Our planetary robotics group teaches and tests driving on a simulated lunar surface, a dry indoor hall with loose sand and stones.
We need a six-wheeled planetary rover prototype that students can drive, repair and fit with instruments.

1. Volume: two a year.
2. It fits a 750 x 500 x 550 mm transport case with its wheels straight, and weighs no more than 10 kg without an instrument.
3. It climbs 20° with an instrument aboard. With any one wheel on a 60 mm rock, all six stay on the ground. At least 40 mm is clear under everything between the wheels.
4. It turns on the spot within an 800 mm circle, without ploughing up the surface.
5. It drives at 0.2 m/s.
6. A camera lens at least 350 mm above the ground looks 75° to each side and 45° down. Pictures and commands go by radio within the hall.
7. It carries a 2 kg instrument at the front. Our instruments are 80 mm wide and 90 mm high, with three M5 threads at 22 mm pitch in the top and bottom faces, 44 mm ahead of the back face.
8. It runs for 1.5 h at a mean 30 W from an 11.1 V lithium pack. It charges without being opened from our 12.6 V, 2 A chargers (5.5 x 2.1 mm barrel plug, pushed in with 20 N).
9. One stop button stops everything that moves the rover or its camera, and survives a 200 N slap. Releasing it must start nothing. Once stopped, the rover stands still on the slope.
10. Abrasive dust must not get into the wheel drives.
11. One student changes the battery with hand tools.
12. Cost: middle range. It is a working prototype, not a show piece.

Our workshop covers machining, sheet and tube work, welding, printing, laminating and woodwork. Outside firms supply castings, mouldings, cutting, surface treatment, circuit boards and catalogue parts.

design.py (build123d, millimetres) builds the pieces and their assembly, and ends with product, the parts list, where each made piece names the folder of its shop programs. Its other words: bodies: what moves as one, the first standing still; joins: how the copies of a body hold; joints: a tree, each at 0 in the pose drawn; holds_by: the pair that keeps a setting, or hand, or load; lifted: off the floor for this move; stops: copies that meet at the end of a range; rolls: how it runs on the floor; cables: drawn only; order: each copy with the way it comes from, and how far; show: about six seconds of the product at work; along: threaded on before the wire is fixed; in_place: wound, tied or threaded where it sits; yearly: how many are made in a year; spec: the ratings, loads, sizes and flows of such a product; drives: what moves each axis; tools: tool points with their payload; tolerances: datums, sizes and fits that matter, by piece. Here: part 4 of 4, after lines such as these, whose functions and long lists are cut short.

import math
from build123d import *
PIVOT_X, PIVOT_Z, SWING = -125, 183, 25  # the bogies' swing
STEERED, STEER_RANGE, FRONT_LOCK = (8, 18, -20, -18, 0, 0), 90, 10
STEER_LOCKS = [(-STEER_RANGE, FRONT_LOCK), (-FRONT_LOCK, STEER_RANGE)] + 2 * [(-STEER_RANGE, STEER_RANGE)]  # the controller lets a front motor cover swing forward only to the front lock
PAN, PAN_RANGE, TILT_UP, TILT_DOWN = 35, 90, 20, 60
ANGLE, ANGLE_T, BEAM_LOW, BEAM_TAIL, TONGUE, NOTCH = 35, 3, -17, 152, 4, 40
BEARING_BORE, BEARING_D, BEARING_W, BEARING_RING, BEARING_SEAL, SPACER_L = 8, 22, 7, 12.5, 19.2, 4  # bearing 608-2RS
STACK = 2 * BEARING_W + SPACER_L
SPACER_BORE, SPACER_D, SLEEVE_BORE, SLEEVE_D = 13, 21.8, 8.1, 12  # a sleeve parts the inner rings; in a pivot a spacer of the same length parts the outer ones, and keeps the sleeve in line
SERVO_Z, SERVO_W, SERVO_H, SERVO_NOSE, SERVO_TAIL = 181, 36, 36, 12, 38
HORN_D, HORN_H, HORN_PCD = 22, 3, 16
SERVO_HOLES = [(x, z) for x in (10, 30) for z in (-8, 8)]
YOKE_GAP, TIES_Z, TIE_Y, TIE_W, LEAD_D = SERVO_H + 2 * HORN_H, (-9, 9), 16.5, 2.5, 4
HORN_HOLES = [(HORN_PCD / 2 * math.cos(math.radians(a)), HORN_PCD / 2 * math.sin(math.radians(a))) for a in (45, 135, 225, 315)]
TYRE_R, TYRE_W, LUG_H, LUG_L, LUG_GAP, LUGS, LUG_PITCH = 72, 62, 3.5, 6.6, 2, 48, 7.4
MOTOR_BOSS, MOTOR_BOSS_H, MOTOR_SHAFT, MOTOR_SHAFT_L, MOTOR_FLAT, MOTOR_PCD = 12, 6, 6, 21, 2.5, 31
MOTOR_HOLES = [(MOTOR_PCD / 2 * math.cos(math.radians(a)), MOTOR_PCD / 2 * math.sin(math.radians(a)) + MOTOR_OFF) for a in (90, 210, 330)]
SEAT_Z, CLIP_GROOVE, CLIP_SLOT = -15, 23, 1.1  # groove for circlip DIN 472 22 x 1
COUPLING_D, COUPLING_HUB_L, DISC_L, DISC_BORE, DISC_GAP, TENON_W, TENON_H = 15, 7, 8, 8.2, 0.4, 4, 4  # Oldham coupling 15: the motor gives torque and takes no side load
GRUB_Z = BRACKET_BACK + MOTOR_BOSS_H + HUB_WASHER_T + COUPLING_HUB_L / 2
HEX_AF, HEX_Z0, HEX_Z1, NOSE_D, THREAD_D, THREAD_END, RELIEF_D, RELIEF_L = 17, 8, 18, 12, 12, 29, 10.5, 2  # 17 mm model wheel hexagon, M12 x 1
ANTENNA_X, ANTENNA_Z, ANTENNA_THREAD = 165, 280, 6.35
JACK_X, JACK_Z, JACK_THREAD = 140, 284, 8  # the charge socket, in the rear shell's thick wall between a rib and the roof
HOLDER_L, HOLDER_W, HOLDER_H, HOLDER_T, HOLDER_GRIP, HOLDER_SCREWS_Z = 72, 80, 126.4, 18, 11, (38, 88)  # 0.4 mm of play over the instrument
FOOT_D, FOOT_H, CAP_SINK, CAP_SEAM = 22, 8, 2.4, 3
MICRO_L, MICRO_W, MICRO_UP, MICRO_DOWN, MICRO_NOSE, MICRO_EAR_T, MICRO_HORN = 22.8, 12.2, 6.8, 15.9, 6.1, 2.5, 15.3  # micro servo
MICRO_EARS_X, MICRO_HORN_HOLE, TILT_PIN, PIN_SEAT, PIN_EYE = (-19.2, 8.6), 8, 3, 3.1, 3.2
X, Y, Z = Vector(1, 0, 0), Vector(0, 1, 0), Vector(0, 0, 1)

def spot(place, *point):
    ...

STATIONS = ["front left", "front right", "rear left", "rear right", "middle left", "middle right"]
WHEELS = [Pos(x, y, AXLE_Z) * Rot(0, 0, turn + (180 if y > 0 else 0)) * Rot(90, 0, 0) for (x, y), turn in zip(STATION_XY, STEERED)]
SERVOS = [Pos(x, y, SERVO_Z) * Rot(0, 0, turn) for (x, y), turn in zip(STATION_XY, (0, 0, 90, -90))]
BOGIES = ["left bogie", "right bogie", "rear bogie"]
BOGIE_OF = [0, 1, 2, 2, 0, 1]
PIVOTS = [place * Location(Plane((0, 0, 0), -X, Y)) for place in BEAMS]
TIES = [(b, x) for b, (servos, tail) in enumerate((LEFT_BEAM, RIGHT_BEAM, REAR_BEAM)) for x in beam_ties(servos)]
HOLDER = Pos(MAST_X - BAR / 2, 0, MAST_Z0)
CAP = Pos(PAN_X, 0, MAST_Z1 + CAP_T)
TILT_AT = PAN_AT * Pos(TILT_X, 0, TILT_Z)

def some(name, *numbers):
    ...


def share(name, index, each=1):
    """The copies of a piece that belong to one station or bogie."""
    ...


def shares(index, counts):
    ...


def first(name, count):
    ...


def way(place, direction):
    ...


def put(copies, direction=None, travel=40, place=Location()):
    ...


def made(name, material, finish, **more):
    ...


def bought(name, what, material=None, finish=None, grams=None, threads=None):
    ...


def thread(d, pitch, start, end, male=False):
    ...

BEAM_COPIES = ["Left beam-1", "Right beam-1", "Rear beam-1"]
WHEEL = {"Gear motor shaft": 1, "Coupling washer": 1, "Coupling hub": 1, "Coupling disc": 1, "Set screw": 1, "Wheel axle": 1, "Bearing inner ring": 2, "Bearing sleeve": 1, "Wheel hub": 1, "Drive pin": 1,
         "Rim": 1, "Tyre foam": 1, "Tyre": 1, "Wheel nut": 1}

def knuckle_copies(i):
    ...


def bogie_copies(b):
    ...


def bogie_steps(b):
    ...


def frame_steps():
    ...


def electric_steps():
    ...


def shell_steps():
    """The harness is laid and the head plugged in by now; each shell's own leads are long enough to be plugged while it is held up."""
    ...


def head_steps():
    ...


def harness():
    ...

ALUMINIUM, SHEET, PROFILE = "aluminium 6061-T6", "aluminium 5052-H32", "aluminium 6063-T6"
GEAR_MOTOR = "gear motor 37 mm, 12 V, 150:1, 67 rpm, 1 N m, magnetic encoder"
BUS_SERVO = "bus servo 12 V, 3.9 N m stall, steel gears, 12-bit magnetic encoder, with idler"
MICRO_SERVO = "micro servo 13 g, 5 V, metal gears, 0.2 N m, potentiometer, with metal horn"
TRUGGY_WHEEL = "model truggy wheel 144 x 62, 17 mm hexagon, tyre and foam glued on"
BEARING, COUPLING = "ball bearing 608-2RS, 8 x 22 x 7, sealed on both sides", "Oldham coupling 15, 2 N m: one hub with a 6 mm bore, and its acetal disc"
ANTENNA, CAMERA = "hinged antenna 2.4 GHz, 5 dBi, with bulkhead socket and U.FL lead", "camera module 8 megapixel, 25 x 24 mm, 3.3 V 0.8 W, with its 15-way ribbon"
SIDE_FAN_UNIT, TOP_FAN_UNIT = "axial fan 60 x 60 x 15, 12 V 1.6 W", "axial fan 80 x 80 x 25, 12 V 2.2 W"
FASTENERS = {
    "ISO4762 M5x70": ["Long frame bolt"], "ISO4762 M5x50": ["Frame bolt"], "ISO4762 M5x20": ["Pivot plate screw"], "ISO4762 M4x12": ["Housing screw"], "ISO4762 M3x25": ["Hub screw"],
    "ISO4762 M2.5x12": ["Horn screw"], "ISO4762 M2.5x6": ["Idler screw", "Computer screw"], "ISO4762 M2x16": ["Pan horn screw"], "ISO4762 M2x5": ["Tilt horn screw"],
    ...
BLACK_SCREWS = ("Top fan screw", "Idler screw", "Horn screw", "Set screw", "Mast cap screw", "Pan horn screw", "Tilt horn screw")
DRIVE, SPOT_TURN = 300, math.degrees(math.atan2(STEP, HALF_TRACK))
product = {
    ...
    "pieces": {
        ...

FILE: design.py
        **made("Bearing spacer", ALUMINIUM, "aluminium"),
        **made("Bearing sleeve", ALUMINIUM, "aluminium"),
        **made("Wheel hub", ALUMINIUM, "aluminium", threads=[thread(THREAD_D, 1, (0, 0, HEX_Z1 + RELIEF_L), (0, 0, THREAD_END), True)]),
        **made("Wheel axle", "stainless steel 303", "stainless steel"),
        **{key: value for name in ("Front shell", "Middle cover", "Rear shell", "Motor cover", "Battery tray", "Lead post", "Mast cap", "Pan foot", "Pan frame", "Camera cradle")
           for key, value in made(name, "PETG", "#34353a plastic").items()},
        **made("Front holder", "PETG", "#a9aba8 plastic"),
        **made("Tether bracket", "PETG", "white plastic"),
        **{key: value for name in ("Driver board", "Power board", "Controller board") for key, value in made(name, "FR4", "green plastic").items()},
        **{name: {"bought": size, **({"finish": "zinc steel"} if ("screw" in name or "bolt" in name) and name not in BLACK_SCREWS else {})} for size, names in FASTENERS.items() for name in names},
        **bought("Corner bracket", "die-cast corner bracket 28 x 28 for profile 20", "aluminium", "aluminium", 11),
        **bought("Frame washer", "large or penny washer ISO7093 M5, 15 x 1, zinc steel", "mild steel", "zinc steel", 1.2),
        **bought("Slot nut", "hammer nut for profile 20, slot 6, M4, steel", "mild steel", "zinc steel", 1.2, [thread(4, 0.7, (0, 0, 1.3), (0, 0, -3.1))]),
        **bought("Pivot axle", "shoulder screw 8 x 25, M6, ISO 7379, 12.9, thread lock, tightened to 6 N m", "alloy steel 12.9", "steel", 17, [thread(6, 1, (0, 0, -2.6), (0, 0, -11), True)]),
        **bought("Circlip", "bore circlip DIN 472 22 x 1, groove 23 x 1.1", "spring steel", "blackened spring steel", 1),
        **bought("Bearing inner ring", BEARING, "bearing steel", "steel", 4),
        **bought("Bearing outer ring", BEARING, "bearing steel", "steel", 8),
        **bought("Coupling washer", "ptfe washer M6, 6.4 x 12 x 1.6", "PTFE", "white plastic", 0.3),
        **bought("Coupling hub", COUPLING, "brass", "brass", 9, [thread(4, 0.7, (0, -COUPLING_D / 2, GRUB_Z), (0, -MOTOR_SHAFT / 2, GRUB_Z))]),
        **bought("Coupling disc", COUPLING, "POM", "black plastic", 1),
        **bought("Grommet", "rubber grommet for a 6 mm hole in a 1.5 mm panel, bore 4", "rubber", "black rubber", 0.2),
        **bought("Gear motor body", GEAR_MOTOR, "steel", "zinc steel", 195, [thread(3, 0.5, (x, y, 0), (x, y, -4)) for x, y in MOTOR_HOLES]),
        **bought("Gear motor shaft", GEAR_MOTOR, "steel", "steel", 7),
        **bought("Steering servo case", BUS_SERVO, "aluminium", "black plastic", 72, [thread(3, 0.5, (x, s * SERVO_W / 2, z), (x, s * (SERVO_W / 2 - 6.5), z)) for x, z in SERVO_HOLES for s in (-1, 1)]),
        **bought("Steering servo output", BUS_SERVO, "steel", "aluminium", 14, [thread(2.5, 0.45, (x, y, s * YOKE_GAP / 2), (x, y, s * (YOKE_GAP / 2 - 2 * HORN_H))) for x, y in HORN_HOLES for s in (-1, 1)]),
        **bought("Servo plug", "keyed plug, 3 poles, 2.5 mm pitch, 3 A", "PA6", "white plastic", 0.5),
        **bought("Yoke tie", "cable tie 2.5 x 100", "PA6", "white plastic", 0.2),
        **bought("Beam tie", "cable tie 2.5 x 140", "PA6", "white plastic", 0.3),
        **bought("Tail tie", "cable tie 2.5 x 100", "PA6", "white plastic", 0.2),
        **bought("Mast tie", "cable tie 2.5 x 140", "PA6", "white plastic", 0.3),
        **{key: value for name in ("Bracket tie", "Arch tie", "Rear arch tie", "Fuse tie", "Switch lead tie") for key, value in bought(name, "cable tie 2.5 x 100", "PA6", "white plastic", 0.2).items()},
        **{key: value for name in ("Short wrap", "Arch wrap", "Rear arch wrap") for key, value in bought(name, "cloth harness tape, wound", "fabric", "black fabric", 0.2).items()},
        **bought("Bracket tape", "self-adhesive polyimide tape, 20 wide", "polyimide", "#c88a1e plastic", 0.1),
        **bought("Harness wrap", "cloth harness tape, wound", "fabric", "black fabric", 0.3),
        **bought("Tail wrap", "cloth harness tape, wound", "fabric", "black fabric", 0.3),
        **bought("Edge tape", "self-adhesive polyimide tape, 20 wide", "polyimide", "#c88a1e plastic", 0.1),
        **bought("Rim", TRUGGY_WHEEL, "PA6", "black plastic", 62),
        **bought("Tyre", TRUGGY_WHEEL, "rubber", "#4a4741 rubber", 140),
        **bought("Tyre foam", TRUGGY_WHEEL, "foam", "grey foam", 16),
        **bought("Wheel nut", "model wheel nut M12 x 1, 17 across flats, self-locking", "aluminium", "aluminium", 2.2, [thread(THREAD_D, 1, (0, 0, 0), (0, 0, 6))]),
        **bought("Computer", "single-board computer 85 x 56, 5 V 6 W, with Wi-Fi module and U.FL antenna socket", "FR4", "green plastic", 55),
        **bought("Computer plug", "keyed plug, 2 x 20 ways, 2.54 mm pitch, 3 A a contact, one way blocked", "PBT", "black plastic", 4),
        **bought("Inertial sensor", "inertial sensor module, nine axes, I2C, 3.3 V, 26 x 20", "FR4", "blue plastic", 3),
        **bought("Battery", "lithium polymer battery pack 11.1 V 5 Ah, 55 Wh, short hard case, XT60 socket, with 40 A protection board, balancer, thermistor and a 12.6 V 2 A charge port", "lithium polymer", "blue plastic", 350),
        **bought("Battery plug", "XT60 plug, keyed, 30 A", "PA6", "yellow plastic", 4),
        **bought("Charge plug", "keyed plug, 2 poles, 3 mm pitch, 5 A", "PA6", "black plastic", 0.6),
        **bought("Fuse holder", "in-line holder for a mini blade fuse, 32 V 30 A, moulded on its leads", "PVC", "black plastic", 6),
        **bought("Main fuse", "mini blade fuse 30 A, 32 V DC, breaks 1000 A", "PA6", "green plastic", 0.6),
        **bought("Charge fuse", "mini blade fuse 3 A, 32 V DC, breaks 1000 A", "PA6", "#7a4ea3 plastic", 0.6),
        **bought("Terminal boot", "insulating boot for a ring lug on a 4 mm2 lead", "silicone", "red rubber", 0.6),
        **bought("Battery strap", "hook and loop strap 16 x 250", "fabric", "black fabric", 3),
        **bought("Charge socket nut", "panel nut M8 x 1", "brass", "chrome", 0.8, [thread(JACK_THREAD, 1, (0, 0, 0), (0, 0, 2))]),
        **bought("Fan socket", "keyed in-line socket, 2 poles, 2.5 mm pitch, 3 A", "PA6", "white plastic", 0.4),
        **bought("Fan plug", "keyed plug, 2 poles, 2.5 mm pitch, 3 A", "PA6", "white plastic", 0.4),
        **bought("Side fan frame", SIDE_FAN_UNIT, "PBT", "black plastic", 24),
        **bought("Side fan rotor", SIDE_FAN_UNIT, "PBT", "black plastic", 17),
        **bought("Top fan frame", TOP_FAN_UNIT, "PBT", "#34353a plastic", 43),
        **bought("Top fan rotor", TOP_FAN_UNIT, "PBT", "black plastic", 30),
        **bought("Fan guard", "finger guard for 60 mm fans", "ABS", "#4b4c52 plastic", 6),
        **bought("Main switch", "toggle switch M12, on-off, 35 A 12 V DC, screw terminals", "brass", "chrome", 35, [thread(12, 1, (0, 0, 0.5), (0, 0, 12), True)]),
        **bought("Main switch nut", "panel nut M12 x 1", "brass", "chrome", 1.2, [thread(12, 1, (0, 0, 0), (0, 0, 2.5))]),
        **bought("Emergency stop button", "emergency stop button 16 mm, 30 mm head, twist release, 2 NC, 5 A", "PA6", "red plastic", 16, [thread(16, 1, (0, 0, -0.5), (0, 0, -12), True)]),
        **bought("Stop button nut", "panel nut M16 x 1", "PA6", "grey plastic", 1, [thread(16, 1, (0, 0, 0), (0, 0, 4))]),
        **bought("Start button", "push button 16 mm, momentary, 1 NO, 5 A", "PA6", "green plastic", 8, [thread(16, 1, (0, 0, -0.5), (0, 0, -15), True)]),
        **bought("Start button nut", "panel nut M16 x 1", "PA6", "grey plastic", 1, [thread(16, 1, (0, 0, 0), (0, 0, 4))]),
        **bought("Antenna base", ANTENNA, "ABS", "#3c4458 plastic", 10, [thread(ANTENNA_THREAD, 0.7, (0, 0, -0.5), (0, 0, -9), True)]),
        **bought("Antenna rod", ANTENNA, "ABS", "white plastic", 10),
        **bought("Antenna nut", "panel nut 1/4-36", "brass", "brass", 0.5, [thread(ANTENNA_THREAD, 0.7, (0, 0, 0), (0, 0, 2))]),
        **bought("Micro servo case", MICRO_SERVO, "PA6", "#2c3040 plastic", 12),
        **bought("Micro servo output", MICRO_SERVO, "aluminium", "black plastic", 1.5, [thread(2, 0.4, (0, s * MICRO_HORN_HOLE, MICRO_HORN), (0, s * MICRO_HORN_HOLE, MICRO_HORN - 2.5)) for s in (-1, 1)]),
        **bought("Camera board", CAMERA, "FR4", "#3f8f68 plastic", 2),
        **bought("Camera lens", CAMERA, "ABS", "black plastic", 1),
        **bought("Camera ribbon", CAMERA, "PET", "white plastic", 0.2),
        **bought("Line laser", "line laser module 9 x 21, 650 nm, class 2, 5 V 0.15 W", "brass", "black plastic", 6),
    },
    "bodies": {
        "frame": ["Keel-1"],
        **{name: bogie_copies(b) for b, name in enumerate(BOGIES)},
        **{name + " knuckle": knuckle_copies(i) for i, name in enumerate(STATIONS[:4])},
        **{name + " wheel": shares(i, WHEEL) for i, name in enumerate(STATIONS)},
        "pan": ["Pan frame-1", "Micro servo case-1", "Micro servo output-2", "Tilt pin-1", *some("Micro servo screw", 1, 2), *first("Tilt horn screw", 2)],
        "tilt": ["Camera cradle-1", "Micro servo case-2", "Camera board-1", "Camera lens-1", "Camera ribbon-1", "Line laser-1", *some("Micro servo screw", 3, 4), *first("Camera screw", 4)],
    },
    # Machine screws that have no lock nut or wave washer, set screws too, take a thread lock that spares plastics and that a key undoes; it is listed as no join
    "joins": [
        *[[copy, "Base plate-1", "press"] for copy in first("Board standoff", 20) + first("Computer standoff", 6) + first("Clinch nut", 12)],
        *[[copy, "Front shell-1", "press"] for copy in first("Shell insert", 4)],  # knurled, and melted in with a hot tip
        *[[copy, f"Pivot plate-{b + 1}", "press"] for b in range(3) for copy in share("Stop pin", b, 2)],
        *[[copy, f"Pivot hub-{b + 1}", "press"] for b in range(3) for copy in share("Bearing outer ring", 6 + b, 2)],
        *[[copy, f"Wheel axle-{i + 1}", "press"] for i in range(6) for copy in share("Bearing inner ring", i, 2)],
        *[[f"Circlip-{i}", f"Bearing housing-{i}", "snap"] for i in range(1, 7)],
        *[[copy, "Battery-1", "tie"] for copy in first("Battery strap", 2)],
        *[[f"Servo plug-{i}", f"Steering servo case-{i}", "press"] for i in range(1, 5)],  # a friction latch that a hand undoes
        *[[copy, f"Steering yoke-{i + 1}", "tie"] for i in range(4) for copy in share("Yoke tie", i, 2)],
        *[[f"Beam tie-{n}", other, "tie"] for n, (b, x) in enumerate(TIES, 1) for other in (BEAM_COPIES[b], f"Harness wrap-{n}")],
        *[[f"Tail tie-{b + 1}", other, "tie"] for b in range(2) for other in (BEAM_COPIES[b], f"Tail wrap-{2 * b + 1}")], ["Mast tie-1", "Mast-1", "tie"],
        *[[f"Yoke tie-{n}", f"Short wrap-{n}", "tie"] for n in range(1, 9)],
        *[[f"Bracket tie-{k + 1}", other, "tie"] for k in range(4) for other in (f"Wheel bracket-{k // 2 + 3}", f"Short wrap-{k + 9}")],
        *[[f"Arch tie-{n}", other, "tie"] for n in (1, 2) for other in ("Base plate-1", f"Arch wrap-{n}")],
        *[[f"Fuse tie-{n}", f"{other}-{n}", "tie"] for n in (1, 2) for other in ("Lead post", "Fuse holder")],
        ["Switch lead tie-1", "Lead post-3", "tie"], ["Rear arch tie-1", "Lead post-4", "tie"], ["Rear arch tie-1", "Rear arch wrap-1", "tie"],
        *[[f"Edge tape-{b + 1}", BEAM_COPIES[b], "glue"] for b in range(2)],
        *[[f"Bracket tape-{n}", f"Wheel bracket-{n + 2}", "glue"] for n in (1, 2)],
        *[[copy, "Main switch-1", "press"] for copy in first("Terminal boot", 2)],
        ["Main fuse-1", "Fuse holder-1", "press"], ["Charge fuse-1", "Fuse holder-2", "press"], ["Computer plug-1", "Computer-1", "press"], ["Charge plug-1", "Battery-1", "press"],  # sprung contacts that a hand parts
        *[[copy, "Battery tray-1", "glue"] for copy in first("Fan socket", 2)],
        *[[f"Fan plug-{n}", f"Fan socket-{n}", "press"] for n in (1, 2)],  # a friction latch that a hand undoes
        ["Tilt pin-1", "Pan frame-1", "glue"], ["Line laser-1", "Camera cradle-1", "glue"],
    ],
    "joints": [
        *[{"name": name, "type": "hinge", "on": "frame", "moves": name, "at": list(spot(at, 0, 0, ANGLE_T + STACK / 2)), "axis": way(at, Z), "range": [-SWING, SWING], "lifted": True, "holds_by": "load"}
          for name, at in zip(BOGIES, PIVOTS)],
        *[{"name": name + " steering", "type": "hinge", "on": BOGIES[b], "moves": name + " knuckle", "at": list(at.position), "axis": [0, 0, 1], "range": [low - turn, high - turn]}
          for name, b, at, turn, (low, high) in zip(STATIONS, BOGIE_OF, SERVOS, STEERED, STEER_LOCKS)],
        *[{"name": name + " wheel", "type": "hinge", "on": name + " knuckle" if i < 4 else BOGIES[BOGIE_OF[i]], "moves": name + " wheel", "at": list(at.position), "axis": way(at, Z if i % 2 == 0 else -Z)}
          for i, (name, at) in enumerate(zip(STATIONS, WHEELS))],
        {"name": "pan", "type": "hinge", "on": "frame", "moves": "pan", "at": list(spot(CAP, 0, 0, FOOT_H + 6)), "axis": [0, 0, 1], "range": [-PAN_RANGE - PAN, PAN_RANGE - PAN]},
        {"name": "tilt", "type": "hinge", "on": "pan", "moves": "tilt", "at": list(TILT_AT.position), "axis": way(TILT_AT, Y), "range": [-TILT_DOWN, TILT_UP]},
    ],
    "stops": [{"joint": name, "at": angle, "between": [BEAM_COPIES[b], pin]} for b, name in enumerate(BOGIES) for angle, pin in zip((SWING, -SWING), share("Stop pin", b, 2))],
    "drives": [
        *[{"joint": name + " wheel", "by": share("Gear motor body", i) + share("Gear motor shaft", i), "rated": 1, "peak": 1.7, "speed": 180} for i, name in enumerate(STATIONS)],
        *[{"joint": name + " steering", "by": share("Steering servo case", i) + share("Steering servo output", i), "rated": 1.5, "peak": 3.6, "speed": 60} for i, name in enumerate(STATIONS[:4])],  # stall at 11.1 V
        *[{"joint": name, "by": share("Micro servo case", i) + share("Micro servo output", i), "rated": 0.07, "peak": 0.2, "speed": 60} for i, name in enumerate(("pan", "tilt"))],
    ],
    "tools": [{"on": "Front holder-1", "at": list(spot(HOLDER, -(HOLDER_L + HOLDER_T) / 2, 0, HOLDER_T)), "payload_kg": 2}],
    "rolls": {"along": [-1, 0, 0], "wheels": [[STATIONS[i] + " wheel", f"Tyre-{i + 1}"] for i in (4, 5)]},
    # Supply rails:
    #   battery rail, 11.1 V, 25 A at the drives' peaks: protected pack > XT60 plug > 30 A fuse at the pack > 35 A main switch > XT60 plug on the power board.
    #   charge lead, 12.6 V, 2 A: barrel socket in the rear shell > 3 A fuse at the pack > keyed plug in the pack's own charge port.
    #   motor rail, 11.1 V, 23.4 A (six bridges at 2.1 A, four servos stalled at 2.7 A): battery rail > 25 A fuse > 30 A relay > a 10 A fuse and an XT30 lead for each driver board.
    #   logic rail, 11.1 V, 1.4 A: battery rail > 3 A fuse > the computer's converter, and by a 1.1 A fuse both fans and the start button.
    #   computer rail, 5 V, 2 A: converter on the logic rail > controller, and by the board's only VH socket to the keyed plug on the computer's pin header; the computer feeds camera, radio and inertial sensor.
    #   head rail, 5 V, 2 A: converter on the motor rail > controller board > pan servo, tilt servo and the laser's switch, so the stop button cuts these too.
    # Stop and start buttons: four wires to the power board. The start button feeds the relay's coil straight from the logic rail, and charges the motor rail through 3.3 ohm;
    # the closed relay holds itself back through that resistor and the stop button, and only the start button closes it again.
    # A stop also pulls RUN low, which resets the controller, tells the computer and drops the brake relays; the computer senses the motor rail, and so sees a welded contact.
    # Each wheel motor and its encoder: six wires to a bridge (2.1 A limit) on its bogie's driver board, whose brake relay shorts the motor whenever RUN or the rail is down.
    # Each steering servo and its encoder: three wires from that board, which passes on the motor rail by a 3 A fuse, and the controller's serial bus.
    # Each driver board: twelve wires to the controller (four bridge inputs, four encoder lines, bus, RUN, 3.3 V, ground). The controller: five to the power board, ten to the computer.
    # Each fan: two wires, by a plug on the battery tray, to the power board. Each head servo: three wires to the controller; the laser: two. The inertial sensor: four to the computer.
    "cables": harness(),
    "order": [
        *frame_steps(), *[step for b in range(3) for step in bogie_steps(b)], *electric_steps(), *head_steps(), *shell_steps(),
        *[step for i, at in enumerate(WHEELS) for step in (put(shares(i, {"Rim": 1, "Tyre foam": 1, "Tyre": 1}), Z, 70, at), put(share("Wheel nut", i), Z, 15, at))],
        {"put": first("Harness wrap", len(TIES)) + first("Tail wrap", 4) + first("Short wrap", 12), "in_place": "wound"},
        {"put": first("Yoke tie", 8) + first("Bracket tie", 4) + first("Beam tie", len(TIES)) + first("Tail tie", 2) + ["Mast tie-1"], "in_place": "tied"},
    ],
    "show": [
        {"move": {**{name + " steering": -turn for name, turn in zip(STATIONS[:4], STEERED)}, "pan": -PAN, "tilt": -35}, "seconds": 0.8},
        {"move": {"roll": DRIVE, **{name + " wheel": math.degrees(DRIVE / TYRE_R) for name in STATIONS[:4]}}, "seconds": 1.4},
        {"move": dict(zip(BOGIES, (14, 8, -9))), "seconds": 0.5},
        {"move": dict.fromkeys(BOGIES, 0), "seconds": 0.5},
        {"move": {"pan": PAN_RANGE - PAN - 10, "tilt": 10}, "seconds": 0.8},
        {"move": {**{name + " steering": spin - turn for name, turn, spin in zip(STATIONS, STEERED, (-SPOT_TURN, SPOT_TURN, SPOT_TURN, -SPOT_TURN))}, "pan": -PAN - 60, "tilt": -50}, "seconds": 1.4},
        {"move": {**{name + " steering": 0 for name in STATIONS[:4]}, "pan": 0, "tilt": 0}, "seconds": 1},
    ],
    "tolerances": {"Bearing housing": {"features": [{"at": [BEARING_D / 2, 0, SEAT_Z + STACK / 2], "size": "H7"}]},
                   **{name: {"datums": [[(bore + outside) / 4, 0, 0]], "features": [{"at": [(bore + outside) / 4, 0, SPACER_L], "place": 0.02}]}
                      for name, bore, outside in (("Bearing sleeve", SLEEVE_BORE, SLEEVE_D), ("Bearing spacer", SPACER_BORE, SPACER_D))},  # of one length, so that the clamp passes no ball
                   "together": [["Wheel axle", "Wheel hub"]]},  # the fitter runs the reamer through both before the pin goes in; the programs ream each alone
    "spec": {"grams": 8000, "volts": 11.1, "watts": 30, "run_hours": 1.5,
             "loads": [{"on": "Emergency stop button-1", "newtons": 200, "way": [0, -1, 0]},  # a slap with the palm
                       {"on": "Charge socket-1", "newtons": 20, "way": [0, -1, 0]}]},  # the charger's plug
}
